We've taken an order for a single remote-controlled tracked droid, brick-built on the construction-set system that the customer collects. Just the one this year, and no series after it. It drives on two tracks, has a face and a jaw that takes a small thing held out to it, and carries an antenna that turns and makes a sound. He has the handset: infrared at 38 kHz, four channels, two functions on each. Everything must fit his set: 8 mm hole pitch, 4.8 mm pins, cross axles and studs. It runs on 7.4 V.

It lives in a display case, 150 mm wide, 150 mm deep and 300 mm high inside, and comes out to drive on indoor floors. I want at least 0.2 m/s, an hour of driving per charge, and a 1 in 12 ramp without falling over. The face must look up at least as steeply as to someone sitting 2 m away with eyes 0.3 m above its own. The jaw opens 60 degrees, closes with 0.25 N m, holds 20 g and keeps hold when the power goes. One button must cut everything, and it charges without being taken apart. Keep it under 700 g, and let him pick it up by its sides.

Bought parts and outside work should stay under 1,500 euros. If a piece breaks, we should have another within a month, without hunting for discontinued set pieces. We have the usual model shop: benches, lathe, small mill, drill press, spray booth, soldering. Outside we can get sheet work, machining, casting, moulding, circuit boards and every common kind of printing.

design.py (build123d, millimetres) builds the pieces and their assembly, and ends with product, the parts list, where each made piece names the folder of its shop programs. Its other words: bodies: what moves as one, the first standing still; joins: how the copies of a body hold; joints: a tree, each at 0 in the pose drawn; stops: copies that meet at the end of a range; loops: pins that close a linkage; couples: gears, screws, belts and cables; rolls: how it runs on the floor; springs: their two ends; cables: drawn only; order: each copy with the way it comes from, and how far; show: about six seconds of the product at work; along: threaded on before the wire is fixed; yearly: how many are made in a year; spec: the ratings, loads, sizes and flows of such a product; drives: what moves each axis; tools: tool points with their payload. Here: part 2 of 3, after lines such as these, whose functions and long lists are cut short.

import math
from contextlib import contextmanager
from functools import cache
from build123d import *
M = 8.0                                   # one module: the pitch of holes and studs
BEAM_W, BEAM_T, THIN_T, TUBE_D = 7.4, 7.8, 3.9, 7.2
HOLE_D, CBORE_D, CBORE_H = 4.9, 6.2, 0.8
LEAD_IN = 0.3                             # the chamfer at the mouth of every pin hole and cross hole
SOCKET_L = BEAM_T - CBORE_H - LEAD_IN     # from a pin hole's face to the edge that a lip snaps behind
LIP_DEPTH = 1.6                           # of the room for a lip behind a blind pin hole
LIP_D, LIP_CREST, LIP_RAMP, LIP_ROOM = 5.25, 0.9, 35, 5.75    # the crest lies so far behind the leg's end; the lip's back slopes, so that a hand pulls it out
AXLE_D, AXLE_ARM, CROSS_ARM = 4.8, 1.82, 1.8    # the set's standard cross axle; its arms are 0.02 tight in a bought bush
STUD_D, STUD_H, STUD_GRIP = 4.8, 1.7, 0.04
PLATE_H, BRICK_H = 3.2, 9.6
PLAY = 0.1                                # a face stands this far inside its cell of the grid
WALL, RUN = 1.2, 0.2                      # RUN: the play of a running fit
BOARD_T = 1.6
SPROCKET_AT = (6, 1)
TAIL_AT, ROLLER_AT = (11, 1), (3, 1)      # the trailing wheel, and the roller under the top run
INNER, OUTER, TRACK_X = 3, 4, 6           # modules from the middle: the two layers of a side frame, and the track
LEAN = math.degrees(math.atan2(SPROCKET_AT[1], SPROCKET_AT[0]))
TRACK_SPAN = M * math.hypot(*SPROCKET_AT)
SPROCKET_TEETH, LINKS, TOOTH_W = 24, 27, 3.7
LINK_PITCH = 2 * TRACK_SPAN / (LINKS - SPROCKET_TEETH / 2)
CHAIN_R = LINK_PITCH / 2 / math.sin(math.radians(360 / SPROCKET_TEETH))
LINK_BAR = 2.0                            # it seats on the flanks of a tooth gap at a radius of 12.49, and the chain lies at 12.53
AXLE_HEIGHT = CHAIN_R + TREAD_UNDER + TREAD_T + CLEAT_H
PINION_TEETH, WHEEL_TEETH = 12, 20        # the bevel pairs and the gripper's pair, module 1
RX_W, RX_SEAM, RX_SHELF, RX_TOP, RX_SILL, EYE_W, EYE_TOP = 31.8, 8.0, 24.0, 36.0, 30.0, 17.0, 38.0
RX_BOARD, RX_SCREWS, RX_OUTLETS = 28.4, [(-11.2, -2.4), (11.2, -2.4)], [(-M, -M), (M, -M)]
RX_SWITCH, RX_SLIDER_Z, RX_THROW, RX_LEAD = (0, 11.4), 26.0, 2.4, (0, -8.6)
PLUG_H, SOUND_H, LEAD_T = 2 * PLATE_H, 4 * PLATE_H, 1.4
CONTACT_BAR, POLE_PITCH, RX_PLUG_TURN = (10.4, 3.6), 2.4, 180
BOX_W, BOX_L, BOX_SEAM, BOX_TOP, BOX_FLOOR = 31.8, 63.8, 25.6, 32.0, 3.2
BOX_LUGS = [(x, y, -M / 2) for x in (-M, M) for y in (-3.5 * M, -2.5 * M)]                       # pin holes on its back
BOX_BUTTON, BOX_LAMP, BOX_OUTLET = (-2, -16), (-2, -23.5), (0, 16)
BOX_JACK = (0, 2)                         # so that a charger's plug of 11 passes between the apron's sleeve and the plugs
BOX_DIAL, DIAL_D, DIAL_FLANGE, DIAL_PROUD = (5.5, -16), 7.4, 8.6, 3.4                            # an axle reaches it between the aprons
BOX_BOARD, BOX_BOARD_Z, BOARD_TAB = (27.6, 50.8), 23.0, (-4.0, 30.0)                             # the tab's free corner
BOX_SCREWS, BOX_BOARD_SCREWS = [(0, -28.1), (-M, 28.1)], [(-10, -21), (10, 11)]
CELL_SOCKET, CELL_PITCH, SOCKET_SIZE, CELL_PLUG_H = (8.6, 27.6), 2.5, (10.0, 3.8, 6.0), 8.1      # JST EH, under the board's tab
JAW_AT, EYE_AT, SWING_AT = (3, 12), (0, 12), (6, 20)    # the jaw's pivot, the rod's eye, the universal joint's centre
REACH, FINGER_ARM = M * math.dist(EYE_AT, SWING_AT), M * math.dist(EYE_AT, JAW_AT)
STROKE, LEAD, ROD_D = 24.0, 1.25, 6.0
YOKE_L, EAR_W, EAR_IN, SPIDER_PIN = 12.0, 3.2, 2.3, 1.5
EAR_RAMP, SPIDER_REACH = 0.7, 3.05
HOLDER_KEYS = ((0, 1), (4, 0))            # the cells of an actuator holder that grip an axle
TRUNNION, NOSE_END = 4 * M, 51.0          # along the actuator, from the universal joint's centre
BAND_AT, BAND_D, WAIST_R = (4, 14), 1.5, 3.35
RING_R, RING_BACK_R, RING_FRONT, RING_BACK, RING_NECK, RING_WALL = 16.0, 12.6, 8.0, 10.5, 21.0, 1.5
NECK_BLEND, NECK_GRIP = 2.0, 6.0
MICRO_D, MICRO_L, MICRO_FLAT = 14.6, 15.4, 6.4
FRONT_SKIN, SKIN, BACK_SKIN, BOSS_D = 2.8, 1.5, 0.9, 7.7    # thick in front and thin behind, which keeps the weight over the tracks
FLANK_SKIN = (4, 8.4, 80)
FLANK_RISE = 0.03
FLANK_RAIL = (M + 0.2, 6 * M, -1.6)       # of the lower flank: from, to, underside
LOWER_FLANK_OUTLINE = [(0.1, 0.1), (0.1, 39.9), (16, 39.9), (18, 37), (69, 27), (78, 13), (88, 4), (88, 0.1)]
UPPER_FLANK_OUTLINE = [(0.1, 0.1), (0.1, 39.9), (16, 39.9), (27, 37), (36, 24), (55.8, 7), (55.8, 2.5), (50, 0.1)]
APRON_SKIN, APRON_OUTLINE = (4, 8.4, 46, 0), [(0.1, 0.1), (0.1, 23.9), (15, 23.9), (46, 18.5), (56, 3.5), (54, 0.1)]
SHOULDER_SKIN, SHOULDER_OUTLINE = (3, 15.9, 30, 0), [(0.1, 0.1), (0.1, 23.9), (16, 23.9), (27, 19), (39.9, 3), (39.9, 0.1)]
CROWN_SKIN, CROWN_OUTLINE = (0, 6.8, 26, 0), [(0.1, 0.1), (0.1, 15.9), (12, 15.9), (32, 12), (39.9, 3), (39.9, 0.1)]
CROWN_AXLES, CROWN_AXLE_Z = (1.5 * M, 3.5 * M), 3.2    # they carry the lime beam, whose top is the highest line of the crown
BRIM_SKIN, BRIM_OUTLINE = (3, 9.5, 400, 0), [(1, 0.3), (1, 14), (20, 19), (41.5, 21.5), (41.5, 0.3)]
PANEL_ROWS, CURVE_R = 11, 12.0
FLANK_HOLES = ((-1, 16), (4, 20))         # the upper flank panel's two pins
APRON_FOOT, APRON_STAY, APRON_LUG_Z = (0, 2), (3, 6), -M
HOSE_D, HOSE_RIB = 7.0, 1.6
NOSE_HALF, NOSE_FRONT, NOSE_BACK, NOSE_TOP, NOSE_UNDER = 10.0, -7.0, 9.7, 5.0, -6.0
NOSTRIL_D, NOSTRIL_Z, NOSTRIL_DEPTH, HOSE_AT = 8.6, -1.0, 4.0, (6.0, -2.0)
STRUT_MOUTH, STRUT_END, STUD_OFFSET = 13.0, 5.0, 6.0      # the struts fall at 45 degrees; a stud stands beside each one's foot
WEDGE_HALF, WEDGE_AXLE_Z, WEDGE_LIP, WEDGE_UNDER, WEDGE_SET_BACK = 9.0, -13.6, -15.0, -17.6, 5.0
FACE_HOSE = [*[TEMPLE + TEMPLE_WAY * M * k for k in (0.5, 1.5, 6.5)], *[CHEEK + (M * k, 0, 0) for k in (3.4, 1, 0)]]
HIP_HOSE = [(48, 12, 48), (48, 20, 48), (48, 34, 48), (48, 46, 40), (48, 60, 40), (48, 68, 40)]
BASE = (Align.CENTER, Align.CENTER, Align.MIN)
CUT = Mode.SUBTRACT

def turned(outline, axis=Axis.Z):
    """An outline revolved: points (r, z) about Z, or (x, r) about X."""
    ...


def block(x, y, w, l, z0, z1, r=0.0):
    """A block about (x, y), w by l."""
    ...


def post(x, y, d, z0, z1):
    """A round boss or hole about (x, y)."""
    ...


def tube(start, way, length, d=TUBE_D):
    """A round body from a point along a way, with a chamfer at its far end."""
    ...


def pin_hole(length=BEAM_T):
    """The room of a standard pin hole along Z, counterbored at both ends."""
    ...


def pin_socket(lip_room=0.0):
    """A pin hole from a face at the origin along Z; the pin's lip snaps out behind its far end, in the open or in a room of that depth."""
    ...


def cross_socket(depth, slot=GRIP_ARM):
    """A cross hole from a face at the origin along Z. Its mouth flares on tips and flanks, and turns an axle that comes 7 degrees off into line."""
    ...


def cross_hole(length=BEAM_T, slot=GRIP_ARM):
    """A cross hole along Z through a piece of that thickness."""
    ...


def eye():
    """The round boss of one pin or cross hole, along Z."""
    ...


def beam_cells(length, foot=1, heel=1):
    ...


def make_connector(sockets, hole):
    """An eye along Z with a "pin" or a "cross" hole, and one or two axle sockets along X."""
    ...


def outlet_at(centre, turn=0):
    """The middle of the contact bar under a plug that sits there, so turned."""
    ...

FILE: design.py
# ================================================================ gripper drive: Z runs from the universal joint's centre to the rod's eye
@cache
def make_yoke():
    """Half of the universal joint: two ears on Y, and an axle socket along Z."""
    with BuildPart() as yoke:
        with BuildSketch(Plane.XZ):
            SlotCenterPoint((0, M / 2), (0, 0), EAR_W)
        extrude(amount=BEAM_W / 2, both=True)
        Box(M, 2 * EAR_IN, 2 * M, mode=CUT)
        with BuildSketch(Plane.YZ):
            Polygon((-EAR_IN, 0), (-EAR_IN - EAR_RAMP, -EAR_W / 2), (EAR_IN + EAR_RAMP, -EAR_W / 2), (EAR_IN, 0), align=None)
        extrude(amount=M, both=True, mode=CUT)
        add(turned([(0, -2), (3.3, -2), (BEAM_W / 2, -0.5), (BEAM_W / 2, M), (0, M)]), mode=Mode.INTERSECT)
        add(turned([(0, 4), (2.6, 4), (BEAM_W / 2, 5.5), (BEAM_W / 2, YOKE_L - PLAY), (0, YOKE_L - PLAY)]))
        Cylinder((SPIDER_PIN + RUN) / 2, M, rotation=(90, 0, 0), mode=CUT)
        with Locations(Pos(0, 0, YOKE_L - PLAY) * Rot(X=180)):
            add(cross_socket(M - 1 - PLAY, CROSS_ARM), mode=CUT)
    return yoke.part


@cache
def make_spider():
    """The universal joint's cross: four pins, on X and Y, that snap into the yokes' ears."""
    with BuildPart() as spider:
        Sphere(EAR_IN - PLAY)
        Box(M, M, 2.4, mode=Mode.INTERSECT)
        with PolarLocations(0, 4):
            add(turned([(0, 0), (0, SPIDER_PIN / 2), (SPIDER_REACH - PLAY, SPIDER_PIN / 2), (SPIDER_REACH, SPIDER_PIN / 2 - PLAY), (SPIDER_REACH, 0)], Axis.X))
    return spider.part


@cache
def make_actuator_body():
    start = YOKE_L + 2
    with BuildPart() as body:
        add(turned([(0, start), (BEAM_T / 2, start), (BEAM_T / 2, NOSE_END - 1), (BEAM_T / 2 - LEAD_IN, NOSE_END), (0, NOSE_END)]))
        with BuildSketch(Plane.YZ):
            with Locations((0, TRUNNION)):
                SlotCenterToCenter(2 * M, BEAM_W)
            with Locations((0, TRUNNION - M)):
                RectangleRounded(11, 18, 2)
        extrude(amount=BEAM_T / 2, both=True)
        add(turned([(0, start), (3.3, start), (3.3, YOKE_L + M + 2.1), (ROD_D / 2 + PLAY, YOKE_L + M + 2.1), (ROD_D / 2 + PLAY, NOSE_END), (0, NOSE_END)]), mode=CUT)
        with Locations(*[Pos(0, y, TRUNNION) * Rot(Y=90) for y in (-M, M)]):
            add(pin_hole(), mode=CUT)
    return body.part


@cache
def make_actuator_screw():
    """The axle socket, the slip clutch and the lead screw."""
    start, neck = YOKE_L + PLAY, YOKE_L + M + 2
    with BuildPart() as screw:
        add(turned([(0, start), (3.2, start), (3.2, neck), (1.4, neck), (1.4, NOSE_END), (0, NOSE_END)]))
        with Locations((0, 0, start)):
            add(cross_socket(M + 1 - PLAY, CROSS_ARM), mode=CUT)
    return screw.part


@cache
def make_actuator_rod():
    with BuildPart() as rod:
        add(turned([(1.5, NOSE_END - 5), (ROD_D / 2, NOSE_END - 5), (ROD_D / 2, REACH - 2), (0, REACH - 2), (0, REACH - 4), (1.5, REACH - 4)]))
        with Locations(Pos(0, 0, REACH) * Rot(Y=90)):
            add(eye())
            add(pin_hole(), mode=CUT)
    return rod.part


def make_band(span):
    """A round band as it lies stretched over two half bushes, on the origin and span along X."""
    with BuildPart() as band:
        with BuildSketch(mode=Mode.PRIVATE) as loop:
            SlotCenterPoint((span / 2, 0), (0, 0), 2 * WAIST_R + BAND_D)
        path = loop.wire()
        with BuildSketch(Plane(path @ 0, z_dir=path % 0)):
            Circle(BAND_D / 2)
        sweep(path=path)
    return band.part


# ================================================================ antenna
def ring_flank(wall):
    return [(RING_R - wall, RING_FRONT), (RING_R - wall - 1.2, -3), (RING_BACK_R - wall, -RING_BACK)]


def ring_room(wall):
    with BuildPart() as room:
        with BuildSketch(Plane.XZ):
            with BuildLine():
                flank = ring_flank(wall)
                ThreePointArc(*flank)
                Polyline(flank[-1], (0, -RING_BACK), (0, RING_FRONT), flank[0])
            make_face()
        revolve(axis=Axis.Z)
    return room.part


@cache
def make_antenna_ring():
    """Its mouth looks along +Z; its neck, along -Y, grips the mast so lightly that the ring comes off in a hand."""
    with BuildPart() as ring:
        add(ring_room(0))
        with Locations(Rot(X=90)):
            add(post(0, 0, BEAM_W, RING_R - 3, RING_NECK))
        fillet(ring.edges(Select.NEW), NECK_BLEND)
        add(ring_room(RING_WALL), mode=CUT)
        with Locations(Pos(0, -RING_NECK, 0) * Rot(X=-90)):
            add(cross_socket(NECK_GRIP, CROSS_ARM), mode=CUT)
    return ring.part


@cache
def make_micromotor():
    with BuildPart() as case:
        add(turned([(0, 0), (MICRO_D / 2, 0), (MICRO_D / 2, MICRO_L), (3.5, MICRO_L), (3.5, MICRO_L - M), (0, MICRO_L - M)]))
        with Locations((0, MICRO_FLAT + M / 2, 0)):
            Box(MICRO_D, M, 2 * MICRO_L, mode=CUT)
    return case.part


@cache
def make_micromotor_output():
    with BuildPart() as output:
        with Locations((0, 0, MICRO_L - M + PLAY)):
            Cylinder(3.45, M - PLAY, align=BASE)
        with Locations(Pos(0, 0, MICRO_L) * Rot(X=180)):
            add(cross_socket(M - 1, CROSS_ARM), mode=CUT)
    return output.part


@cache
def make_micromotor_holder():
    """A collar round the micromotor, with a flat that keeps it from turning, and two pin holes along X two modules behind it"""
    grip = MICRO_D / 2 - 0.04
    with BuildPart() as holder:
        add(turned([(grip, 0), (grip + 1.7, 0), (grip + 1.5, BEAM_W), (grip + 0.4, BEAM_W), (grip + 0.25, 3), (grip, 2.4)]))
        add(block(0, MICRO_FLAT + 0.7, 7.6, 1.4, 0, 2.4))
        add(block(0, 1.3 * M, 3, 4.6, 0, BEAM_W))
        add(block(0, 2 * M, BEAM_T, BEAM_W, 0, MICRO_L))
        with Locations(*[Pos(0, 2 * M, BEAM_W / 2 + k * M) * Rot(Y=90) for k in range(2)]):
            add(pin_hole(), mode=CUT)
    return holder.part


# ================================================================ panels
def under_skin(skin, depth=0.0):
    """All that lies so deep under a fairing's outer face, or deeper."""
    crest_y, crest_z, radius, rise = skin
    return Solid.make_cylinder(radius - depth, 30 * M, Plane((-10 * M, crest_y, crest_z - radius - 10 * M * rise), x_dir=(rise, 0, -1), z_dir=(1, 0, rise)))


def fairing(skin, outline, hand, thick=SKIN, rail=None, bosses=(), side_holes=(), base_holes=(), lugs=(), lug_holes=()):
    """A curved skin on its rail, bosses and lugs. Hand 1 lies toward +Y, hand -1 is its mirror image.
    rail, along the straight edge: (x0, x1, underside); bosses, with a pin hole through the skin: (x, y, underside);
    side holes in the rail: (x, z); base holes: (y, z)."""
    top, deep = skin[1] + 2, SOCKET_L
    with BuildPart() as panel:
        with BuildSketch(Plane.XY.offset(-M)):
            Polygon(*outline[::-1], align=None)
            fillet([v for v in vertices() if v.X > M], 0.9)
        extrude(amount=4 * M)
        add(under_skin(skin, thick), mode=CUT)
        if rail:
            add(block((rail[0] + rail[1]) / 2, PLAY + deep / 2, rail[1] - rail[0], deep, top, rail[2]))
        for x, y, z in bosses:
            add(post(x, y, BOSS_D, top, z))
        for y, z in base_holes:
            add(block(PLAY + deep / 2, y, deep, BEAM_W + 0.2, top, z - BEAM_W / 2))
        for lug in lugs:
            add(lug)
        add(under_skin(skin), mode=Mode.INTERSECT)
        for x, y, z in bosses:
            with Locations((x, y, z)):
                add(pin_socket(), mode=CUT)
            add(post(x, y, LIP_ROOM, top, z + deep), mode=CUT)
        for x, z in side_holes:
            with Locations(Plane((x, PLAY, z), z_dir=(0, 1, 0))):
                add(pin_socket(LIP_DEPTH), mode=CUT)
        for y, z in base_holes:
            with Locations(Plane((PLAY, y, z), z_dir=(1, 0, 0))):
                add(pin_socket(LIP_DEPTH), mode=CUT)
        for hole in lug_holes:
            add(hole, mode=CUT)
    return panel.part if hand > 0 else mirror(panel.part, Plane.XZ)


def row(k):
    return (k + 0.5) * M


FLANK_BASE_HOLES = [(row(0), row(0) - 0.4), (row(4), -row(0))]
LOWER_FLANK = {"outline": LOWER_FLANK_OUTLINE, "thick": FRONT_SKIN, "skin": (*FLANK_SKIN, -FLANK_RISE), "bosses": [(row(1), row(4), PLAY - M)], "side_holes": [(row(k), 2.2) for k in range(1, 6)], "base_holes": FLANK_BASE_HOLES}
UPPER_FLANK = {"outline": UPPER_FLANK_OUTLINE, "thick": FRONT_SKIN, "skin": (*FLANK_SKIN, FLANK_RISE), "bosses": [(row(1), row(4), PLAY - M), (row(6), row(0), PLAY)], "side_holes": [(row(k), row(0)) for k in range(1, 4)], "base_holes": FLANK_BASE_HOLES}
APRON = {"outline": APRON_OUTLINE, "thick": FRONT_SKIN, "skin": APRON_SKIN, "bosses": [(row(1), row(2), -3.5)], "side_holes": [(row(k), row(0)) for k in range(5)]}
SHOULDER = {"outline": SHOULDER_OUTLINE, "skin": SHOULDER_SKIN, "bosses": [(row(1), row(0), PLAY), (row(1), row(2), PLAY)]}
APRON_LUGS, BRIM_HOLE = [(row(k), 2 * M, APRON_LUG_Z) for k in (0, 4)], (row(1), row(0), row(0))


def flank_nose():
    """The rounded lug on a flank panel's front edge, and the wall from there to the base."""
    return [post(row(1), row(4) + 2.4, 6.4, M, 1 - M), block(PLAY + row(1) / 2, 5 * M - PLAY - 0.55, row(1), 1.1, 1, 1 - M)]


def flank_ribs():
    """They stiffen the lower flank's tip: one tapers along the straight edge from the rail's end, and one runs across from there.
    Two cheeks tie the rail to the base, beside the room for a pin's lips."""
    start, end, under = FLANK_RAIL
    cheeks = block(start - 2, M / 2, 6, M - 2 * PLAY, M, under) - block(start - 3, M / 2, 6, LIP_ROOM, under, M + 1)
    with BuildPart() as along:
        add(block(end + 2.3 * M, PLAY + 0.8, 5 * M, 1.6, M, under))
        split(bisect_by=Plane((end, 0, under), z_dir=(-0.1, 0, 1)))
    return [cheeks, along.part, block(end - WALL / 2, 2 * M, WALL, 3.6 * M, M, -M) - under_skin(LOWER_FLANK["skin"], FRONT_SKIN + WALL)]


@cache
def make_lower_flank(hand):
    return fairing(hand=hand, rail=FLANK_RAIL, lugs=[*flank_nose(), *flank_ribs()], **LOWER_FLANK)


@cache
def make_upper_flank(hand):
    return fairing(hand=hand, rail=(M + 0.2, 4 * M, PLAY), lugs=flank_nose(), **UPPER_FLANK)


@cache
def make_apron(hand):
    return fairing(hand=hand, rail=(PLAY, 5 * M, PLAY), lugs=[*[block(x, y, BEAM_W, BEAM_T, M, z - BEAM_W / 2) for x, y, z in APRON_LUGS], block(8.4, 18.4, 2.4, 3, M, -3.4)],
                   lug_holes=[Pos(lug) * Rot(X=90) * pin_hole() for lug in APRON_LUGS], **APRON)


@cache
def make_shoulder(hand):
    return fairing(hand=hand, lugs=[block(PLAY + BACK_SKIN / 2, 1.5 * M, BACK_SKIN, 3 * M - 2 * PLAY, 2 * M, PLAY)], **SHOULDER)


@cache
def make_crown(hand):
    """A low arc, open in front. It stands on one pin; a thin rail under its straight edge takes the two axles of the lime beam."""
    x, y, first, last = row(0), row(1), *CROWN_AXLES
    lugs = [post(x, y, BOSS_D, PLAY - M, SKIN), block(M - 0.5, M, 2, 2 * (M - PLAY), PLAY, M), block((first + last) / 2, PLAY + THIN_T / 2, last - first + M, THIN_T, -0.5, M)]
    holes = [Pos(x, y, PLAY - M) * pin_socket(LIP_DEPTH + 0.2), post(x, y, HOLE_D - 1, 0, SKIN), *[Pos(at, PLAY + THIN_T / 2, CROWN_AXLE_Z) * Rot(X=90) * cross_hole(THIN_T) for at in CROWN_AXLES]]
    return fairing(CROWN_SKIN, CROWN_OUTLINE, hand, lugs=lugs, lug_holes=holes)


@cache
def make_brim(hand):
    x, y, z = BRIM_HOLE
    return fairing(BRIM_SKIN, BRIM_OUTLINE, hand, lugs=[block(x, y, BEAM_T, BEAM_W, M + 2, z - BEAM_W / 2)], lug_holes=[Pos(BRIM_HOLE) * Rot(Y=90) * cross_hole()])


CURVED_HOLES = [(row(k), row(j)) for k in (1, PANEL_ROWS - 2) for j in (0, 2)]


def curved_room(wall):
    length, side, top = PANEL_ROWS * M, 3 * M - PLAY - wall, 2 * M - PLAY - wall
    with BuildPart() as room:
        add(block(length / 2, 1.5 * M, length - 2 * (PLAY + wall), 2 * side - 3 * M, PLAY, top))
        fillet(room.edges().filter_by(Axis.X).group_by(Axis.Z)[-1].sort_by(Axis.Y)[-1], CURVE_R - wall)
    return room.part


@cache
def make_curved_panel():
    """Eleven modules long, three wide and two deep, rounded over one long edge. Its flat side is open where it lies against a beam."""
    with BuildPart() as panel:
        add(curved_room(0))
        add(curved_room(BACK_SKIN), mode=CUT)
        add(block(PANEL_ROWS * M / 2, 0, (PANEL_ROWS - 4) * M, M, 0, M), mode=CUT)
        for x, y in CURVED_HOLES:
            add(post(x, y, BOSS_D, 2 * M, PLAY) & curved_room(BACK_SKIN / 2))
            with Locations((x, y, PLAY)):
                add(pin_socket(), mode=CUT)
            add(post(x, y, CBORE_D - 0.2, 2 * M, PLAY + SOCKET_L), mode=CUT)
    return panel.part


FLAT_ROWS = (2, 8)


@cache
def make_flat_panel():
    """Eleven modules by five, with a low rim and two pin holes in each side"""
    length, half, face = PANEL_ROWS * M, 2.5 * M - PLAY, M - PLAY
    with BuildPart() as panel:
        add(block(length / 2, 0, length - 2 * PLAY, 2 * half, M / 2, face, 1))
        add(block(length / 2, 0, length - 2 * (PLAY + BACK_SKIN), 2 * (half - BACK_SKIN), M / 2, face - BACK_SKIN), mode=CUT)
        for k in FLAT_ROWS:
            for side in (1, -1):
                add(block(row(k), side * (half - SOCKET_L / 2), BOSS_D, SOCKET_L, PLAY, face))
                with Locations(Pos(row(k), side * half, M / 2) * Rot(X=90 * side)):
                    add(pin_socket(), mode=CUT)
    return panel.part


# ================================================================ trim
def make_hose(points, side=1):
    """A ribbed hose as it lies; its first and last stretches are straight cuffs with a pin hole each."""
    points = [Vector(point) for point in points]
    ways = [(points[1] - points[0]).normalized(), (points[-1] - points[-2]).normalized()]
    path, r, cuff = Edge.make_bezier(*points[1:-1]), HOSE_D / 2, M - PLAY
    count = 2 * round(path.length / HOSE_RIB)

    def ring(k, radius):
        way = path.tangent_at(k / count)
        return Wire.make_circle(radius, Plane(path.position_at(k / count), x_dir=way.cross(Vector(0, 0, 1)), z_dir=way))

    with BuildPart() as hose:
        add(Solid.make_loft([ring(k, r - 0.45 * (1 - k % 2)) for k in range(count + 1)], ruled=True))
        add(Solid.make_loft([ring(k, r - 0.8) for k in range(0, count + 1, 2)], ruled=True), mode=CUT)
        for end, way in ((points[1], -ways[0]), (points[-2], ways[1])):
            with Locations(Plane(end, z_dir=way)):
                add(turned([(LIP_ROOM / 2, -0.1), (r, -0.1), (r, cuff), (CBORE_D / 2, cuff), (CBORE_D / 2, cuff - CBORE_H), (HOLE_D / 2, cuff - CBORE_H),
                            (HOLE_D / 2, cuff - SOCKET_L), (LIP_ROOM / 2, cuff - SOCKET_L)]))
    return hose.part if side > 0 else mirror(hose.part, Plane.YZ)


def strut_way(side):
    return Vector(side, 0, -1).normalized()


@cache
def make_nose():
    """Three round nostrils on a block. It takes a hose on each side, a strut under each corner, and along Y the axles of its stem and of the wedge."""
    back = Vector(0, 1, 0)
    with BuildPart() as nose:
        with BuildSketch(Plane.YZ):
            with Locations(((NOSE_BACK - M / 2) / 2, (NOSE_TOP + NOSE_UNDER) / 2)):
                RectangleRounded(NOSE_BACK + M / 2, NOSE_TOP - NOSE_UNDER, BEAM_W / 2)
        extrude(amount=NOSE_HALF - PLAY, both=True)
        for x in (-M, 0, M):
            add(tube((x, 1, NOSTRIL_Z), -back, 1 - NOSE_FRONT, NOSTRIL_D))
        for z in (-M, WEDGE_AXLE_Z):
            add(tube((0, M / 2 + PLAY, z), back, BEAM_T))
        for side in (1, -1):
            add(tube((0, 0, 0), strut_way(side), STRUT_MOUTH))
        for x in (-M, 0, M):
            add(tube((x, NOSE_FRONT, NOSTRIL_Z), back, NOSTRIL_DEPTH, STUD_D), mode=CUT)
        with Locations(*[Plane((0, M, z), (1, 0, 0), back) for z in (-M, WEDGE_AXLE_Z)]):
            add(cross_hole(), mode=CUT)
        for side in (1, -1):
            with Locations(Plane(strut_way(side) * STRUT_MOUTH, back, -strut_way(side))):
                add(cross_socket(STRUT_MOUTH - STRUT_END), mode=CUT)
            with Locations(Plane((side * (NOSE_HALF - PLAY), *HOSE_AT), back, (-side, 0, 0))):
                add(cross_socket(M / 2), mode=CUT)
    return nose.part


@cache
def make_nose_wedge():
    """It nests under the nose between the struts: wide at its lip, narrowing and sloping back toward its top."""
    top, back = NOSE_UNDER - RUN, M / 2 - PLAY
    half = [(WEDGE_HALF - (top - WEDGE_LIP) + 0.8, top), (WEDGE_HALF, WEDGE_LIP + 0.8), (WEDGE_HALF, WEDGE_UNDER)]
    with BuildPart() as wedge:
        with BuildSketch(Plane.XZ):
            Polygon(*half[::-1], *[(-x, z) for x, z in half], align=None)
        extrude(amount=M, both=True)
        with BuildSketch(Plane.YZ):
            Polygon((back, WEDGE_UNDER), (back, top), (NOSE_FRONT + WEDGE_SET_BACK, top), (NOSE_FRONT, WEDGE_LIP), (NOSE_FRONT + WEDGE_SET_BACK / 2, WEDGE_UNDER), align=None)
        extrude(amount=2 * M, both=True, mode=Mode.INTERSECT)
        with Locations(Plane((0, back, WEDGE_AXLE_Z), (1, 0, 0), (0, -1, 0))):
            add(cross_socket(BEAM_T), mode=CUT)
    return wedge.part


@cache
def make_strut_foot(side):
    """The end of the arm that holds a flank: the eye of the flank's pin on X, and an axle socket behind it. The strut passes through its head; under that stands the stud."""
    ahead, stud = Vector(0, -1, 0), strut_way(-side) * STUD_OFFSET
    with BuildPart() as foot:
        with Locations(Plane((0, 0, 0), -ahead, (1, 0, 0))):
            add(make_connector(1, "pin"))
        add(tube(ahead * 3.2, ahead, 1.5 * M - PLAY - 3.2, BEAM_T))
        add(tube(stud + ahead * (M / 2 + PLAY), ahead, BEAM_T))
        with Locations(Plane(ahead * M, ahead, strut_way(side))):
            add(cross_hole(), mode=CUT)
        with Locations(Plane(stud + ahead * M, strut_way(side), ahead)):
            add(cross_hole(), mode=CUT)
    return foot.part


# ================================================================ the list of pieces
ORANGE, BLACK, GREY, DARK = "#f57c17 plastic", "#1c1c1e plastic", "#a9acb1 plastic", "#505358 plastic"
BLUE, RED, TAN, YELLOW, LIME, WHITE = "#2458b8 plastic", "#b8201c plastic", "#d9c595 plastic", "#f5c518 plastic", "#a4cb3a plastic", "#f0f0ec plastic"
POM, PAINTED = "acetal (POM)", {ORANGE: "#f57c17 paint", YELLOW: "#f5c518 paint"}
pieces = {}
pin_holes, cross_holes, legs, shanks = {}, {}, {}, {}    # by piece: the middles of its holes and of its pins' legs, and its stretches of axle


def made(name, folder, finish, holes=(), crosses=(), material="PA12"):
    """Sintered nylon is tumbled smooth, and dyed unless it is painted."""
    pieces[name] = {"folder": folder, "material": material, "finish": finish}
    pin_holes[name], cross_holes[name] = holes, crosses


def bought(name, what, material, finish, grams=None, holes=(), crosses=(), pins=(), axles=(), **more):
    pieces[name] = {"bought": what, "material": material, "finish": finish, **({"grams": grams} if grams else {}), **more}
    pin_holes[name], cross_holes[name], legs[name], shanks[name] = holes, crosses, pins, axles


def cells(*size):
    return [(M * i, M * j, 0) for i, j in beam_cells(*size)]


def along_x(*modules):
    return [(M * k, 0, 0) for k in modules]


def panel_pair(name, holes=(), crosses=()):
    for letter, hand in (("A", 1), ("B", -1)):
        made(f"{name} {letter}", f"{name} {letter}".lower().replace(" ", "_"), PAINTED[ORANGE], *[[(x, hand * y, z) for x, y, z in points] for points in (holes, crosses)])


for n in (3, 5, 7, 9, 11, 13, 15):
    made(f"Beam {n}", f"beam_{n}", BLACK, cells(n))
made("Lime beam 7", "beam_7", LIME, cells(7))
made("Orange beam 13", "beam_13", ORANGE, cells(13))
for prefix, colour in (("L", BLACK), ("Orange L", ORANGE)):
    made(f"{prefix} beam 2x4", "l_beam_2x4", colour, cells(4, 2))
    made(f"{prefix} beam 3x5", "l_beam_3x5", colour, cells(5, 3))
made("Hose beam", "hose_beam", BLACK, along_x(*range(-1, 12)))
made("Actuator holder", "actuator_holder", DARK, cells(5, 1, 2), [(M * i, M * j, 0) for i, j in HOLDER_KEYS])
made("Thin beam 5", "thin_beam_5", BLACK, cells(5))
made("Dark crank", "crank", DARK, crosses=cells(2))
made("Jaw beam", "jaw_beam", GREY)
made("Jaw link", "jaw_link", GREY, crosses=cells(2))
bought("Jaw pad", "construction-set rubber connector, two cross holes", "TPE", "black rubber", crosses=cells(2))
bought("Pin", "construction-set friction pin 4.8 x 16", POM, BLACK, pins=along_x(-0.5, 0.5))
bought("Long pin", "construction-set friction pin 4.8 x 24", POM, BLUE, pins=along_x(-0.5, 0.5, 1.5))
bought("Smooth pin", "construction-set smooth pin 4.7 x 16", POM, TAN, pins=along_x(-0.5, 0.5))
bought("Short pin", "construction-set three-quarter pin 4.8 x 12", POM, DARK, pins=along_x(-0.25, 0.5))
bought("Bush pin", "construction-set friction pin 4.8 x 24 with stop bush", POM, RED, pins=along_x(0.5, 1.5))
bought("Axle pin", "construction-set axle pin 4.8 x 16", POM, BLUE, pins=along_x(-0.5), axles=[along_x(0, 1)])
for n, colour in ((2, RED), (3, GREY), (4, BLACK), (5, BLACK), (5.5, DARK), (6, GREY), (7, GREY), (9, GREY)):
    bought(f"Axle {n}", f"construction-set cross axle {AXLE_D:g} x {n * M:g}", POM, colour, axles=[along_x(0, n)])
for n in (1, 3):
    bought(f"Stud axle {n}", f"construction-set cross axle {AXLE_D:g} x {n * M:g} with stud", POM, GREY, axles=[along_x(0, n)])
for name, colour, word in (("Bush", GREY, "grey"), ("Black bush", BLACK, "black"), ("Red bush", RED, "red")):
    bought(name, f"construction-set axle bush 7.4 x 7.8, {word}", "PC", colour, crosses=cells(1))
bought("Half bush", "construction-set half bush 7.4 x 3.9", "PC", GREY, crosses=cells(1))
made("Spacer", "spacer", BLACK, cells(1))
for name, colour in (("Axle sleeve", GREY), ("Black axle sleeve", BLACK)):
    made(name, "axle_sleeve", colour, crosses=[(0, 0, -M / 2), (0, 0, M / 2)])
made("Pin sleeve", "pin_sleeve", ORANGE, [(0, 0, -M / 2), (0, 0, M / 2)])
made("End connector", "end_connector", BLACK, cells(1), along_x(1))
made("Inline connector", "inline_connector", BLACK, cells(1), along_x(-1, 1))
made("Elbow connector", "elbow_connector", BLACK, crosses=along_x(0, 1))
made("Tee connector", "tee_connector", BLACK, crosses=along_x(-1, 0, 1))
made("Inner finger", "inner_finger", GREY, crosses=along_x(-FINGER_ARM / M, 0))
made("Outer finger", "outer_finger", GREY, crosses=along_x(-FINGER_ARM / M, 0))
made("Cross block", "cross_block", BLACK, along_x(0), along_x(1))
made("Double cross block", "double_cross_block", BLACK, along_x(1), along_x(0, 2))
bought("Plate 2x2", "construction-set plate 2 x 2", "ABS", BLACK)
bought("Holed brick 2", "construction-set brick 1 x 2 with pin hole", "ABS", BLACK, holes=[(0, 0, BRICK_H - M / 2)])
made("Sprocket", "sprocket", DARK, crosses=cells(1))
made("Bevel 12", "bevel_12", TAN, crosses=[(0, 0, -WHEEL_TEETH / 2)])
made("Bevel 20", "bevel_20", TAN, crosses=[(0, 0, -PINION_TEETH / 2)])
made("Double bevel 12", "double_bevel_12", BLACK, crosses=cells(1))
made("Double bevel 20", "double_bevel_20", TAN, crosses=cells(1))
bought("Tread link", "construction-set tread link, 20 wide, pitch 6.5", POM, BLACK)
made("Wheel", "wheel", GREY, cells(1))
made("Tail wheel", "tail_wheel", BLACK, cells(1))
GEAR_MOTOR = "medium gear motor 9 V, 400 rpm, 0.11 N m and 0.85 A at stall, with planetary gearbox, thermistor and suppressor"
bought("Motor case", GEAR_MOTOR, "ABS", GREY, 28, [(x, y, -M / 2) for x, y in ((M, 0), (-M, 0), (0, M), (0, -M))])
bought("Motor output", GEAR_MOTOR, POM, ORANGE, 0.5, crosses=[(0, 0, -M / 2)])
pieces.update({"Screw 6": {"bought": "TAPPING 2.2x6.5"}, "Screw 9": {"bought": "TAPPING 2.2x9.5"}})
bought("Lead stop", "crimp band for a flat lead 5.6 x 1.4", "brass C260", "brass", 0.17)
made("Receiver base", "receiver_base", DARK, [(x, 1.5 * M, M / 2) for x in (-M, M)])
made("Receiver cover", "receiver_cover", GREY)
made("Receiver window", "receiver_window", "#14101c plastic", material="resin")    # clear resin with a dye that passes infrared
made("Receiver board", "receiver_board", "green", material="FR4")
made("Channel slider", "channel_slider", "#e2491a plastic")
SLIDE_SWITCH = "slide switch, four positions with detents, lever 2.5 x 2.5, 12 V 0.1 A"
bought("Channel switch", SLIDE_SWITCH, "PA6", BLACK, 0.5)
bought("Channel lever", SLIDE_SWITCH, POM, BLACK, 0.15)
bought("Infrared detector", "infrared detector TSOP38238 on a spacer, 3.3 V 1 mA", "PC", BLACK, 0.5)
bought("Receiver contacts", "four-pole spring contact bar, 16.1 mm, 12 V 2 A", "PA6", BLACK, 0.7)
bought("Battery contacts", "four-pole spring contact bar, 9.1 mm, 12 V 3 A", "PA6", BLACK, 0.4)
bought("Plug", "keyed stackable four-pole plug of a flat lead, 12 V 2 A", "ABS", DARK, 1.8)
bought("Battery plug", "keyed stackable four-pole plug of a receiver's flat lead, 12 V 3 A", "ABS", "#85888d plastic", 1.8)
bought("Flat plug", "two-pole plug of a 9 V lead, 1 A", "ABS", BLACK, 1.0)
bought("Conducting plate", "9 V conducting plate 2 x 4, 1 A", "ABS", WHITE, 1.8)
bought("Sound unit", "sound unit 9 V 0.2 W", "ABS", GREY, 5)
made("Battery case", "battery_case", DARK, BOX_LUGS)
made("Battery lid", "battery_lid", GREY)
made("Battery board", "battery_board", "green", material="FR4")
made("Cell guard", "cell_guard", BLACK)
bought("Cell socket", "keyed three-pole socket JST B3B-EH, 3 A", "PA6", WHITE, 0.2)
bought("Cell plug", "keyed three-pole plug JST EHR-3 of the cell pack's lead, 3 A", "PA6", WHITE, 0.2)
made("Speed dial", "speed_dial", "#9aa0bc plastic")
bought("Cell pack", "lithium-polymer battery pack 2S 7.4 V 1100 mAh with protection circuit and thermistor", "aluminium 1050-H14", "aluminium", 47)    # pouches of laminated foil
bought("Power button", "latching push switch, stroke 2, stem 2.5 x 2.5, 30 V 3 A", "ABS", BLACK, 0.8)
made("Button cap", "button_cap", "#1f7a45 plastic")
bought("Power lamp", "green LED 3 mm on a spacer, 2 V 20 mA", "PC", "#9be24a plastic", 0.1)
bought("Charge socket", "DC socket 3.5 x 1.3, upright, 12 V 1 A", "PA6", BLACK, 0.6)
POTENTIOMETER = "potentiometer 10k 0.1 W with flat shaft and end stops, 270 degrees"
bought("Speed pot", POTENTIOMETER, "PA6", BLACK, 0.3)
bought("Pot shaft", POTENTIOMETER, "PA6", BLACK, 0.06)
UNIVERSAL = "construction-set universal joint, 24 long, with two axle sockets"
bought("Yoke", UNIVERSAL, POM, GREY, crosses=[(0, 0, M)])
bought("Spider", UNIVERSAL, "PA6", BLACK)
ACTUATOR = "small linear actuator with lead screw and slip clutch, 24 mm stroke, 25 N"
bought("Actuator body", ACTUATOR, "PC", GREY, 2.2, [(0, y, TRUNNION) for y in (-M, M)])
bought("Actuator screw", ACTUATOR, POM, ORANGE, 0.8, crosses=[(0, 0, YOKE_L + M / 2)])
bought("Actuator rod", ACTUATOR, POM, GREY, 0.7)
bought("Band", "round silicone band 15 x 1.5", "silicone", WHITE, 0.1, flexible=True)
made("Antenna ring", "antenna_ring", PAINTED[YELLOW], crosses=[(0, NECK_GRIP / 2 - RING_NECK, 0)])
MICROMOTOR = "micro gear motor 9 V 80 mA at stall, 35 rpm"
bought("Micromotor", MICROMOTOR, "ABS", RED, 8.5)
bought("Micromotor output", MICROMOTOR, POM, GREY, 0.5, crosses=[(0, 0, MICRO_L - 2)])
made("Micromotor holder", "micromotor_holder", RED, [(0, 2 * M, BEAM_W / 2 + k * M) for k in range(2)])
FLANK_HOLE_CELLS = [(row(1), row(4), -row(0)), *[(row(0), y, z) for y, z in FLANK_BASE_HOLES]]
panel_pair("Lower flank", FLANK_HOLE_CELLS)
panel_pair("Upper flank", [*FLANK_HOLE_CELLS, (row(6), row(0), row(0))])
panel_pair("Apron", [(row(2), row(0), row(0)), *APRON_LUGS])
panel_pair("Shoulder", [(row(1), row(j), row(0)) for j in (0, 2)])
panel_pair("Crown", [(row(0), row(1), -row(0))], [(x, M / 4, CROWN_AXLE_Z) for x in CROWN_AXLES])
panel_pair("Brim", crosses=[BRIM_HOLE])
made("Curved panel", "curved_panel", PAINTED[ORANGE], [(x, y, row(0)) for x, y in CURVED_HOLES])
made("Flat panel", "flat_panel", PAINTED[ORANGE], [(row(k), y, row(0)) for k in FLAT_ROWS for y in (-2 * M, 2 * M)])
made("Nose", "nose", BLACK, crosses=[(0, M, -M), (0, M, WEDGE_AXLE_Z), *[hole for side in (1, -1) for hole in (strut_way(side) * M, (side * M, *HOSE_AT))]])
made("Nose wedge", "nose_wedge", BLACK, crosses=[(0, 0, WEDGE_AXLE_Z)])


def hose_cuffs(points, side=1):
    middles = [(Vector(a) + Vector(b)) / 2 for a, b in (points[:2], points[-2:])]
    return [(side * x, y, z) for x, y, z in middles]


SIDES = {-1: "left", 1: "right"}    # as one faces the robot
for side, word in SIDES.items():
    made(f"Strut foot {word}", f"strut_foot_{word}", BLACK, cells(1), [(0, M, 0), (0, -M, 0), strut_way(-side) * STUD_OFFSET + (0, -M, 0)])
    bought(f"Face hose {word}", "ribbed hose 7, cut to 76", "PP", BLACK, 0.8, hose_cuffs(FACE_HOSE, side), flexible=True)
bought("Hip hose", "ribbed hose 7 x 56", "PP", "#b4b6ba plastic", 0.6, hose_cuffs(HIP_HOSE), flexible=True)

# ================================================================ building it
# The body's grid leans back about the idlers' axle. Places are modules across (X), back (V) and up (W).
X, V, W = Vector(1, 0, 0), Vector(0, 1, 0), Vector(0, 0, 1)
GRID = Pos(0, 0, AXLE_HEIGHT) * Rot(-LEAN, 0, 0)
places = {name: [] for name in pieces}
copies, bodies, joins, joints, couples, loops, stops, springs, drives = {}, {"frame": []}, [], [], [], [], [], [], []
order = []
benches = [order]


def point(frame, *xyz):
    return [round(v, 3) for v in (frame * Pos(*xyz)).position]


def heading(frame, way):
    return [round(v, 5) for v in (frame * Pos(way)).position - frame.position]


def place(piece, frame, body="frame"):
    places[piece].append(frame)
    copy = f"{piece}-{len(places[piece])}"
    copies[copy] = (piece, frame, body)
    bodies.setdefault(body, []).append(copy)
    return copy


def step(names, frame, come, travel):
    """The next step on the bench that is in use. Without a way to come from, it is the first there, or is laid in place."""
    how = {"in_place": come} if isinstance(come, str) else {"from": heading(frame, come), "travel": travel} if benches[-1] else {}
    benches[-1].append({"put": names, **how})


def fit(piece, frame, come=W, body="frame", travel=3 * M):
    """Puts a copy at a frame; come is the side that it comes from, in that frame."""
    copy = place(piece, frame, body)
    step([copy], frame, come, travel)
    return copy


def put(piece, at, along, axis, come=W, on=(), body="frame", grid=GRID, travel=3 * M):
    """Puts a copy with its origin at a place of the grid, its X along and its Z on axis. First a pin goes in for each of its holes named in on."""
    for hole in on:
        pin("Pin", Vector(hole) - come / 2, come, come, body, grid)
    copy = place(piece, grid * Plane(Vector(at) * M, along, axis).location, body)
    step([copy], grid, come, travel)
    return copy


def square_to(way):
    return W if abs(way.Z) < 0.5 else X


def pin(kind, collar, way, come, body="frame", grid=GRID):
    """Its long leg, or its axle, points that way."""
    return put(kind, collar, way, square_to(way), come, body=body, grid=grid, travel=2.5 * M)


def axle(length, start, way, come, arm=None, body="frame", grid=GRID):
    return put(f"Axle {length}", start, way, arm or square_to(way), come, body=body, grid=grid, travel=(length + 1) * M)


def ring(piece, at, axis, come, arm=None, body="frame", grid=GRID, travel=3 * M):
    """A bush, sleeve, gear or wheel."""
    return put(piece, at, arm or square_to(axis), axis, come, body=body, grid=grid, travel=travel)


def ell(piece, corner, long, short, come, on=()):
    return put(piece, corner, long, long.cross(short), come, on)


def panel(name, corner, along, across, out, come, on=(), grid=GRID):
    """Takes the one of a mirrored pair that fits."""
    return put(f"{name} {'A' if out.cross(along).dot(across) > 0 else 'B'}", corner, along, out, come, on, grid=grid)


@contextmanager
def aside(name, come=W, travel=4 * M, grid=GRID):
    """What is put inside is built on a bench of its own, and then comes in as one."""
    benches.append([])
    yield
    steps = benches.pop()
    benches[-1].append({"group": name, "steps": steps})
    first = all("group" in earlier for earlier in benches[-1])
    benches[-1].append({"put": ["@" + name]} if first else {"put": ["@" + name], "from": heading(grid, come), "travel": travel})

def hinge(name, frame, axis=W, on="frame", **more):
    joints.append({"name": name, "type": "hinge", "on": on, "moves": name, "at": point(frame, 0, 0, 0), "axis": heading(frame, axis), **more})


def grid_at(*at):
    return GRID * Pos(Vector(at) * M)


def turn(a, b, degrees):
    return a * math.cos(math.radians(degrees)) + b * math.sin(math.radians(degrees))


# ---------------------------------------------------------------- units
def motor(name, at, along, axis, arm, come):
    """A medium motor whose output's cross lies on arm. Returns its fixed and its turning part."""
    frame = GRID * Plane(Vector(at) * M, along, axis).location
    by = [place("Motor case", frame), place("Motor output", GRID * Plane(Vector(at) * M, arm, axis).location, f"{name} output")]
    step(by, GRID, come, 3 * M)
    hinge(f"{name} output", frame)
    return by


outlets = []    # the plug that each takes, its place, the piece with the studs, and how many are stacked there


def plug_in():
    """With the body closed, the leads are laid through the open chest and their plugs pressed on from the front."""
    for piece, frame, under, count in outlets:
        for k in range(count):
            plug = fit(piece, frame * Pos(0, 0, k * PLUG_H))
            joins.append([plug, under, "press"])
            under = plug


def receiver(side):
    """It lies on its back, window forward and switch up; a motor's or a lead's plug sits on each outlet."""
    frame, name = GRID * Plane(Vector(3 * side, 3.5, 20.5) * M, X, -V).location, f"{SIDES[side]} channel"
    top = frame * Pos(0, 0, RX_SEAM + BOARD_T)
    with aside(f"{SIDES[side]} receiver", -W):
        fit("Receiver base", frame)
        fit("Lead stop", frame * Pos(*RX_LEAD, PLAY + WALL))
        with aside(f"{SIDES[side]} receiver board", W, grid=frame):
            board = fit("Receiver board", frame * Pos(0, 0, RX_SEAM))
            contacts = [fit("Receiver contacts", top * outlet_at(outlet, RX_PLUG_TURN)) for outlet in RX_OUTLETS] + [fit("Infrared detector", frame)]
            switch, lever = place("Channel switch", frame), place("Channel lever", frame, name)
            step([switch, lever], frame, W, M)
        with aside(f"{SIDES[side]} receiver cover", W, grid=frame):
            cover, window, slider = fit("Receiver cover", frame), fit("Receiver window", frame), fit("Channel slider", frame, V, name, M)
        for x, y in RX_SCREWS:
            fit("Screw 9", frame * Pos(x, y, RX_SEAM - 2) * Rot(X=180), travel=2 * M)
    outlets.extend(("Plug", frame * Pos(*outlet, RX_SHELF) * Rot(Z=RX_PLUG_TURN), cover, 1) for outlet in RX_OUTLETS)
    joins.extend([[board, part, "solder"] for part in (*contacts, switch)] + [[window, cover, "snap"], [slider, lever, "press"]])
    joints.append({"name": name, "type": "slide", "on": "frame", "moves": name, "at": point(frame, *RX_SWITCH, RX_SLIDER_Z), "axis": list(X), "range": [-RX_THROW, RX_THROW], "holds_by": [switch, lever]})
    stops.extend({"joint": name, "at": end, "between": [slider, cover]} for end in (-RX_THROW, RX_THROW))


BATTERY = GRID * Plane(Vector(0, 3.5, 4.5) * M, X, -V).location


def battery():
    """The box stands on end, studs forward, pinned by the lugs on its back; the receivers' plugs are stacked on its outlet."""
    top = BATTERY * Pos(0, 0, BOX_BOARD_Z + BOARD_T)
    dial_at = top * Pos(*BOX_DIAL)
    case, pack = fit("Battery case", BATTERY), fit("Cell pack", BATTERY * Pos(0, 0, BOX_FLOOR), travel=4 * M)
    fit("Cell guard", BATTERY * Pos(0, 0, BOX_FLOOR), travel=4 * M)
    socket_at = BATTERY * Pos(*CELL_SOCKET, BOX_BOARD_Z) * Rot(Y=180)
    with aside("battery lid", W, grid=BATTERY):
        lid = fit("Battery lid", BATTERY)
        with aside("battery board", -W, grid=BATTERY):
            board = fit("Battery board", BATTERY * Pos(0, 0, BOX_BOARD_Z))
            parts = [fit(piece, top * Pos(*at)) for piece, at in (("Power button", BOX_BUTTON), ("Power lamp", BOX_LAMP), ("Charge socket", BOX_JACK))]
            parts += [fit("Battery contacts", top * outlet_at(BOX_OUTLET)), fit("Cell socket", socket_at)]
            cap = fit("Button cap", top * Pos(*BOX_BUTTON))
            pot, shaft = place("Speed pot", dial_at), place("Pot shaft", dial_at, "dial")
            step([pot, shaft], dial_at, W, M)
            dial = fit("Speed dial", dial_at, W, "dial")
        for x, y in BOX_BOARD_SCREWS:
            fit("Screw 6", BATTERY * Pos(x, y, BOX_BOARD_Z) * Rot(X=180), travel=M)
        plug = fit("Cell plug", socket_at, travel=M)    # the pack's wires are long enough for this with the lid held beside the case
    for x, y in BOX_SCREWS:
        fit("Screw 6", BATTERY * Pos(x, y, BOX_FLOOR + 1) * Rot(X=180), travel=2 * M)
    outlets.append(("Battery plug", BATTERY * Pos(*BOX_OUTLET, BOX_TOP), lid, 2))
    joins.extend([board, part, "solder"] for part in (*parts, pot))
    joins.extend([[pack, case, "glue"], [dial, shaft, "press"], [plug, parts[-1], "press"], [cap, parts[0], "press"]])    # the pack lies on double-sided tape
    hinge("dial", dial_at, range=[-135, 135], holds_by=[pot, shaft])
    for s in SIDES:
        pin("Long pin", (s, 4, 0.5), W, -W)
        put("End connector", (s, 4, 0), X * s, W, -W)
        pin("Axle pin", (2.5 * s, 4, 0), -X * s, X * s)


def sound_unit():
    """Between the receivers: the sound unit on the conducting plate, which also passes the current on to the micromotor."""
    frame = GRID * Plane(Vector(0, 0.5, 20.5) * M, X, -V).location
    with aside("sound unit", -W, 5 * M):
        stack = [fit("Holed brick 2", frame * Pos(0, 1.5 * M, -2 * PLATE_H - k * BRICK_H)) for k in (2, 1)]
        stack += [fit("Plate 2x2", frame * Pos(0, M, -2 * PLATE_H)), fit("Conducting plate", frame * Pos(0, 0, -PLATE_H)), fit("Sound unit", frame * Pos(0, M, 0))]
        plugs = [fit("Flat plug", frame * Pos(0, -M, k * PLATE_H) * Rot(Z=180)) for k in range(2)]
    joins.extend([[a, b, "press"] for a, b in zip(stack, stack[1:])] + [[plugs[0], stack[3], "press"], [*plugs, "press"]])


# ---------------------------------------------------------------- a side frame: two layers of beams, with the panels that stiffen it
def side_frame(s):
    """It is built from the inside out, a beam at a time, so that no move has to find more than six ends.
    The left one's inner beams lie in a flat nest until the outer ones tie them; the right one's go straight onto the ends of what spans the body."""
    out, word = X * s, SIDES[s]

    def holes(x, *points):
        return [(x * s, v, w) for v, w in points]

    def stand(kind, *points):
        """Pins that stand out of the inner layer."""
        for collar in holes(INNER + 0.5, *points):
            pin(kind, collar, out, out)

    def layer(x, piece, at, along, pins=(), short=None, come=out):
        """A beam of that layer, pinned to the one beside it."""
        return ell(piece, (x * s, *at), along, short, come, holes(x, *pins)) if short else put(piece, (x * s, *at), along, X, come, holes(x, *pins))

    layer(INNER, "Beam 13", (3, 0), W)
    with aside(f"{word} band post", out):
        layer(INNER, "Beam 15", (4, 0), W)
        pin("Axle pin", (2.5 * s, *BAND_AT), -out, -out)
        for x in (2.25, 1.75):
            ring("Half bush", (x * s, *BAND_AT), X, -out)
    layer(INNER, "Beam 15", (8, 1), W)
    with aside(f"{word} cradle bearing", out):    # two beams side by side, right beside the actuator's holder
        layer(INNER, "Beam 7", (4, SWING_AT[1]), V)
        for v in (8, 9):
            pin("Long pin", ((INNER + 0.5) * s, v, SWING_AT[1]), -out, out)
        layer(INNER - 1, "Beam 5", SWING_AT, V, come=-out)
    layer(INNER, "Beam 3", (8, 21), W)
    layer(INNER, "Orange beam 13", (11, 9), W)
    stand("Pin", (3, 0), (3, 1), (8, 1))
    stand("Long pin", (4, 1))
    with aside(f"{word} track frame", out, 6 * M):
        layer(OUTER, "Beam 11", (1, 1), V)
        layer(INNER, "Beam 3", (0, 1), V, [(1, 1), (2, 1)], come=-out)
        layer(OUTER, "L beam 3x5", (0, 0), V, [(0, 1)], W)
        layer(5, "Beam 5", (0, 0), V, [(1, 0), (4, 0)])
        layer(5, "Beam 3", SPROCKET_AT, -V, [(5, 1)])    # the sprocket's second bearing
        track_axles(s)
    layer(OUTER, "Beam 9", (2, 4), V, [(4, 4), (8, 4)])
    stand("Pin", (3, 7), (4, 7), (8, 7))
    with aside(f"{word} waist", out):
        layer(INNER, "Beam 3", (9, 7), W)
        stand("Long pin", (9, 7))
        layer(OUTER, "Beam 9", (3, 7), V)
    layer(OUTER, "Beam 5", (4, 9), V, [(4, 9), (8, 9)])
    stand("Pin", (8, 11), (8, 15), (8, 21), (8, 23))
    stand("Long pin", (8, 12))
    with aside(f"{word} spine", out):
        layer(OUTER, "Beam 15", (8, 10), W)
        layer(INNER, "Beam 9", (1, 18), V, [(8, 18)], come=-out)
        layer(INNER, "Beam 5", (5, 17), V, [(8, 17)], come=-out)
        pin("Long pin", (3.5 * s, 8, 24), out, -out)
    stand("Pin", (4, 11), (4, 13), (4, 18))
    with aside(f"{word} chest post", out):    # with the arm that holds the flank's front edge and the foot of a strut
        v, w = FLANK_HOLES[0]
        layer(OUTER, "Beam 9", (4, 10), W)
        put("End connector", (INNER * s, 4, w), -V, X, -out, holes(INNER, (4, w)))
        axle(4, (INNER * s, 3.5, w), -V, -V)
        ring("Black axle sleeve", (INNER * s, 1.5, w), V, -V, travel=4 * M)
        put(f"Strut foot {word}", (INNER * s, v, w), X, W, -V)
        put("Stud axle 1", Vector(INNER * s, v - 1.5, w) + strut_way(-s) * STUD_OFFSET / M, V, strut_way(s), -V)
    stand("Long pin", (5, 17), (5, 20), FLANK_HOLES[1], (7, 17), (7, 20))
    layer(OUTER, "L beam 2x4", (5, 20), -W, [(5, 18)], -V)
    stand("Pin", (7, 18))
    with aside(f"{word} neck post", out):
        layer(OUTER, "Beam 9", (7, 16), W)
        if s > 0:
            micromotor()
    # the rear corner
    stand("Pin", (9, 9), (9, 17), (11, 9), (11, 17), (11, 20))
    put("Curved panel", (3.5 * s, 8.5, 13 + 5.5 * s), -W * s, out, out)
    panel("Shoulder", (3.5 * s, 8.5, 18.5), W, V, out, out)
    # the outside
    layer(5, "Beam 15", (8, 8), W, [(8, 16)])
    layer(5, "Orange L beam 3x5", (11, 7), -W, [(11, 7)], -V)
    put("Curved panel", (4.5 * s, 7.5, 13 - 5.5 * s), W * s, out, out, holes(5, (5, 9), (7, 9)))
    panel("Shoulder", (4.5 * s, 7.5, 18.5), W, -V, out, out)
    pin("Smooth pin", (5.5 * s, 8, 21), out, out)
    layer(6, "Orange L beam 2x4", (8, 22), -W, [(8, 19)], V)
    layer(5, "Beam 7", (2, 24), V, [(7, 24)])


def flank(s):
    """Two fairings pinned base to base. Its holes lie 4 by 5 modules apart, the frame's 5 by 4, which tilts it."""
    (v0, w0), (v1, w1) = FLANK_HOLES
    tilt = math.degrees(math.atan2(v1 - v0, w1 - w0) - math.atan2(w1 - w0, v1 - v0))
    grid, out = grid_at(4.5 * s, v0, w0) * Rot(X=-tilt) * Pos(0, row(4), -row(1)), X * s
    pin("Pin", (3.5 * s, v0, w0), out, out)
    with aside(f"{SIDES[s]} flank", out):
        panel("Upper flank", (0, 0, 0), W, -V, out, W, grid=grid)
        panel("Lower flank", (0, 0, 0), -W, -V, out, -W, [(s * z / M, -y / M, -0.5) for y, z in FLANK_BASE_HOLES], grid)


def apron_grid():
    """It hinges on its lower lug; a stay of four modules to the upper one tilts it forward."""
    reach = math.dist(APRON_FOOT, APRON_STAY)
    tilt = math.degrees(math.acos(reach / 8) - math.atan2(APRON_STAY[0] - APRON_FOOT[0], APRON_STAY[1] - APRON_FOOT[1]))
    return grid_at(0, *APRON_FOOT) * Rot(X=tilt), Vector(0, *APRON_FOOT) + turn(W, -V, tilt) * 4


def apron(s):
    (grid, lug), out = apron_grid(), X * s
    stay = Vector(0, *APRON_STAY)
    with aside(f"{SIDES[s]} apron", X, 10 * M):
        panel("Apron", (s, APRON_LUG_Z / M, -0.5), W, out, -V, W, grid=grid)
        pin("Pin", (3.5 * s, 0, 0), out, out, grid=grid)
        pin("Short pin", lug + out * 2.5, out, -out)
        put("Thin beam 5", stay + out * 2.25, (lug - stay).normalized(), X, -out)
        pin("Short pin", stay + out * 2.5, out, out)


# ---------------------------------------------------------------- tracks
def track_bars():
    """Where the links' bars lie, as (y, z) from the idler's axle: a pitch apart along the loop."""
    wrap = math.pi * CHAIN_R

    def on_loop(run):
        half, run = divmod(run, TRACK_SPAN + wrap)
        angle = max(run - TRACK_SPAN, 0) / CHAIN_R
        y, z = min(run, TRACK_SPAN) + CHAIN_R * math.sin(angle), CHAIN_R * math.cos(angle)
        return (TRACK_SPAN - y, -z) if half else (y, z)

    run, bars = 0.0, [on_loop(0)]
    while len(bars) < LINKS:
        run += LINK_PITCH
        for _ in range(5):
            run += LINK_PITCH - math.dist(on_loop(run), bars[-1])
        bars.append(on_loop(run))
    return bars


BARS = track_bars()
HALF_TOOTH = 180 / SPROCKET_TEETH
IDLER_TURN = HALF_TOOTH - LEAN    # of a tooth, from W toward V
SPROCKET_TURN = IDLER_TURN + next(math.degrees(math.atan2(y - TRACK_SPAN, z)) for y, z in BARS if y > TRACK_SPAN)
BEVEL_RATIO = WHEEL_TEETH / PINION_TEETH
track_motors, pinions, track_gears = {}, {}, {}


def drive_unit():
    """Two motors stand on a cross beam, outputs down, each with its small bevel."""
    v = SPROCKET_AT[0]
    put("Beam 7", (-3, v, 3), X, W)
    for s, word in SIDES.items():
        out, body = X * s, f"{word} output"
        arm = turn(out, V, SPROCKET_TURN * BEVEL_RATIO + 180 / PINION_TEETH)
        for x in (1, 3):
            pin("Pin", (x * s, v, 3.5), W, W)
        track_motors[s] = motor(word, (2 * s, v, 3.5), X, -W, arm, W)
        for way in (-1, 1):
            pin("Axle pin", (2 * s, v + way, 3.5), -W, -W)
            put("Cross block", (2 * s, v + 2 * way, 3), -V * way, X, -W)
            pin("Pin", (2.5 * s, v + 2 * way, 3), out, out)
        axle(3, (2 * s, v, 4.5), -W, -W, arm, body)
        pinions[s] = ring("Bevel 12", (2 * s, *SPROCKET_AT), -W, -W, arm, body)


def track_axles(s):
    """Each axle goes into its two bearings first; bushes and gears are then pushed onto its ends, until they stop at the frame or at each other."""
    out, x, driven, idler = X * s, TRACK_X * s, f"{SIDES[s]} track", f"{SIDES[s]} idler"
    arm, idler_arm = turn(W, V, SPROCKET_TURN), turn(W, V, IDLER_TURN)
    axle(5, (2.5 * s, *SPROCKET_AT), out, out, arm, driven)
    ring("Half bush", (3.25 * s, *SPROCKET_AT), X, -out, arm, driven)
    wheel = ring("Bevel 20", (2 * s, *SPROCKET_AT), -out, -out, arm, driven)
    sprocket = ring("Sprocket", (x, *SPROCKET_AT), X, out, arm, driven)
    axle(5.5, (2 * s, 0, 0), out, out, idler_arm, idler)
    ring("Half bush", (3.25 * s, 0, 0), X, -out, idler_arm, idler)
    ring("Bush", (2.5 * s, 0, 0), X, -out, idler_arm, idler)
    gear = ring("Sprocket", (x, 0, 0), X, out, idler_arm, idler)
    ring("Black bush", (7 * s, 0, 0), X, out, idler_arm, idler)
    track_gears[s] = wheel, sprocket, gear


def track(s):
    out, word, x = X * s, SIDES[s], TRACK_X * s
    driven, idler, (wheel, sprocket, gear) = f"{word} track", f"{word} idler", track_gears[s]
    links = []
    for (y0, z0), (y1, z1) in zip(BARS, BARS[1:] + BARS[:1]):
        links.append(fit("Tread link", Plane((x * M, y0, AXLE_HEIGHT + z0), (0, y1 - y0, z1 - z0), (0, z0 - z1, y1 - y0)).location, travel=6))
    joins.extend([a, b, "snap"] for a, b in zip(links, links[1:] + links[:1]))    # each is a hinge too
    # the fender and the outer track frame
    for v in (2, 3):
        pin("Axle pin", (4.5 * s, v, 4), out, out)
        put("Tee connector", (x, v, 4), X, V, out)
        pin("Axle pin", (7.5 * s, v, 4), -out, out)
    with aside(f"{word} outer track frame", out):
        ell("L beam 3x5", (8 * s, 2, 4), -W, V, out)
        put("Beam 5", (7 * s, 2, 1), V, X, -out, [(7 * s, 2, 1)])
        pin("Smooth pin", (6.5 * s, *ROLLER_AT), -out, -out)
        ring("Wheel", (x, *ROLLER_AT), X, -out, body=f"{word} roller")
    with aside(f"{word} hose post", -V):
        put("Double cross block", (x, 1, 4), W, X)
        put("Stud axle 3", (x, 0.5, 4), V, W, -V, travel=4 * M)
        pin("Axle pin", (x, 1.5, 6), -V, V)
    pin("Long pin", (4.5 * s, 9, 4), out, out)
    ring("Spacer", (5 * s, 9, 4), X, out)
    with aside(f"{word} hose anchor", out):
        put("Cross block", (x, 9, 4), W, X)
        pin("Axle pin", (x, 8.5, 5), V, -V)
    fit("Hip hose", GRID * Pos((s - 1) * TRACK_X * M, 0, 0), "threaded")    # it is bent and pushed onto its two pins
    # the trailing wheel
    pin("Smooth pin", (4.5 * s, *TAIL_AT), out, out)
    ring("Tail wheel", (5 * s, *TAIL_AT), X, out, body=f"{word} tail")
    for name, at in ((driven, SPROCKET_AT), (idler, (0, 0)), (f"{word} roller", ROLLER_AT)):
        hinge(name, grid_at(x, *at), X)
    hinge(f"{word} tail", grid_at(5 * s, *TAIL_AT), X)
    couples.append({"follows": f"{word} output", "drive": driven, "ratio": s * BEVEL_RATIO, "between": [pinions[s], wheel]})
    in_mesh = [link for link, bar in zip(links, BARS) if min(math.dist(bar, (y, 0)) for y in (0, TRACK_SPAN)) < SPROCKET_TEETH / 2 + 1 + LINK_BAR / 2]
    couples.extend({"follows": idler, "drive": driven, "between": [gear, sprocket], "belt": link} for link in in_mesh)
    # At 7.2 V behind its bridge the motor gives 0.088 N m at stall and 320 rpm free; the bevels pass 95% of it.
    drives.append({"joint": driven, "by": track_motors[s], "rated": 0.05, "peak": 0.135, "speed": 1150})


# ---------------------------------------------------------------- gripper
ACTUATOR_AT = GRID * Plane(Vector(0, *SWING_AT) * M, X, Vector(0, *EYE_AT) - Vector(0, *SWING_AT)).location
fingertips = []
BAND_PEG = (ACTUATOR_AT * Pos(0, M, TRUNNION)).position
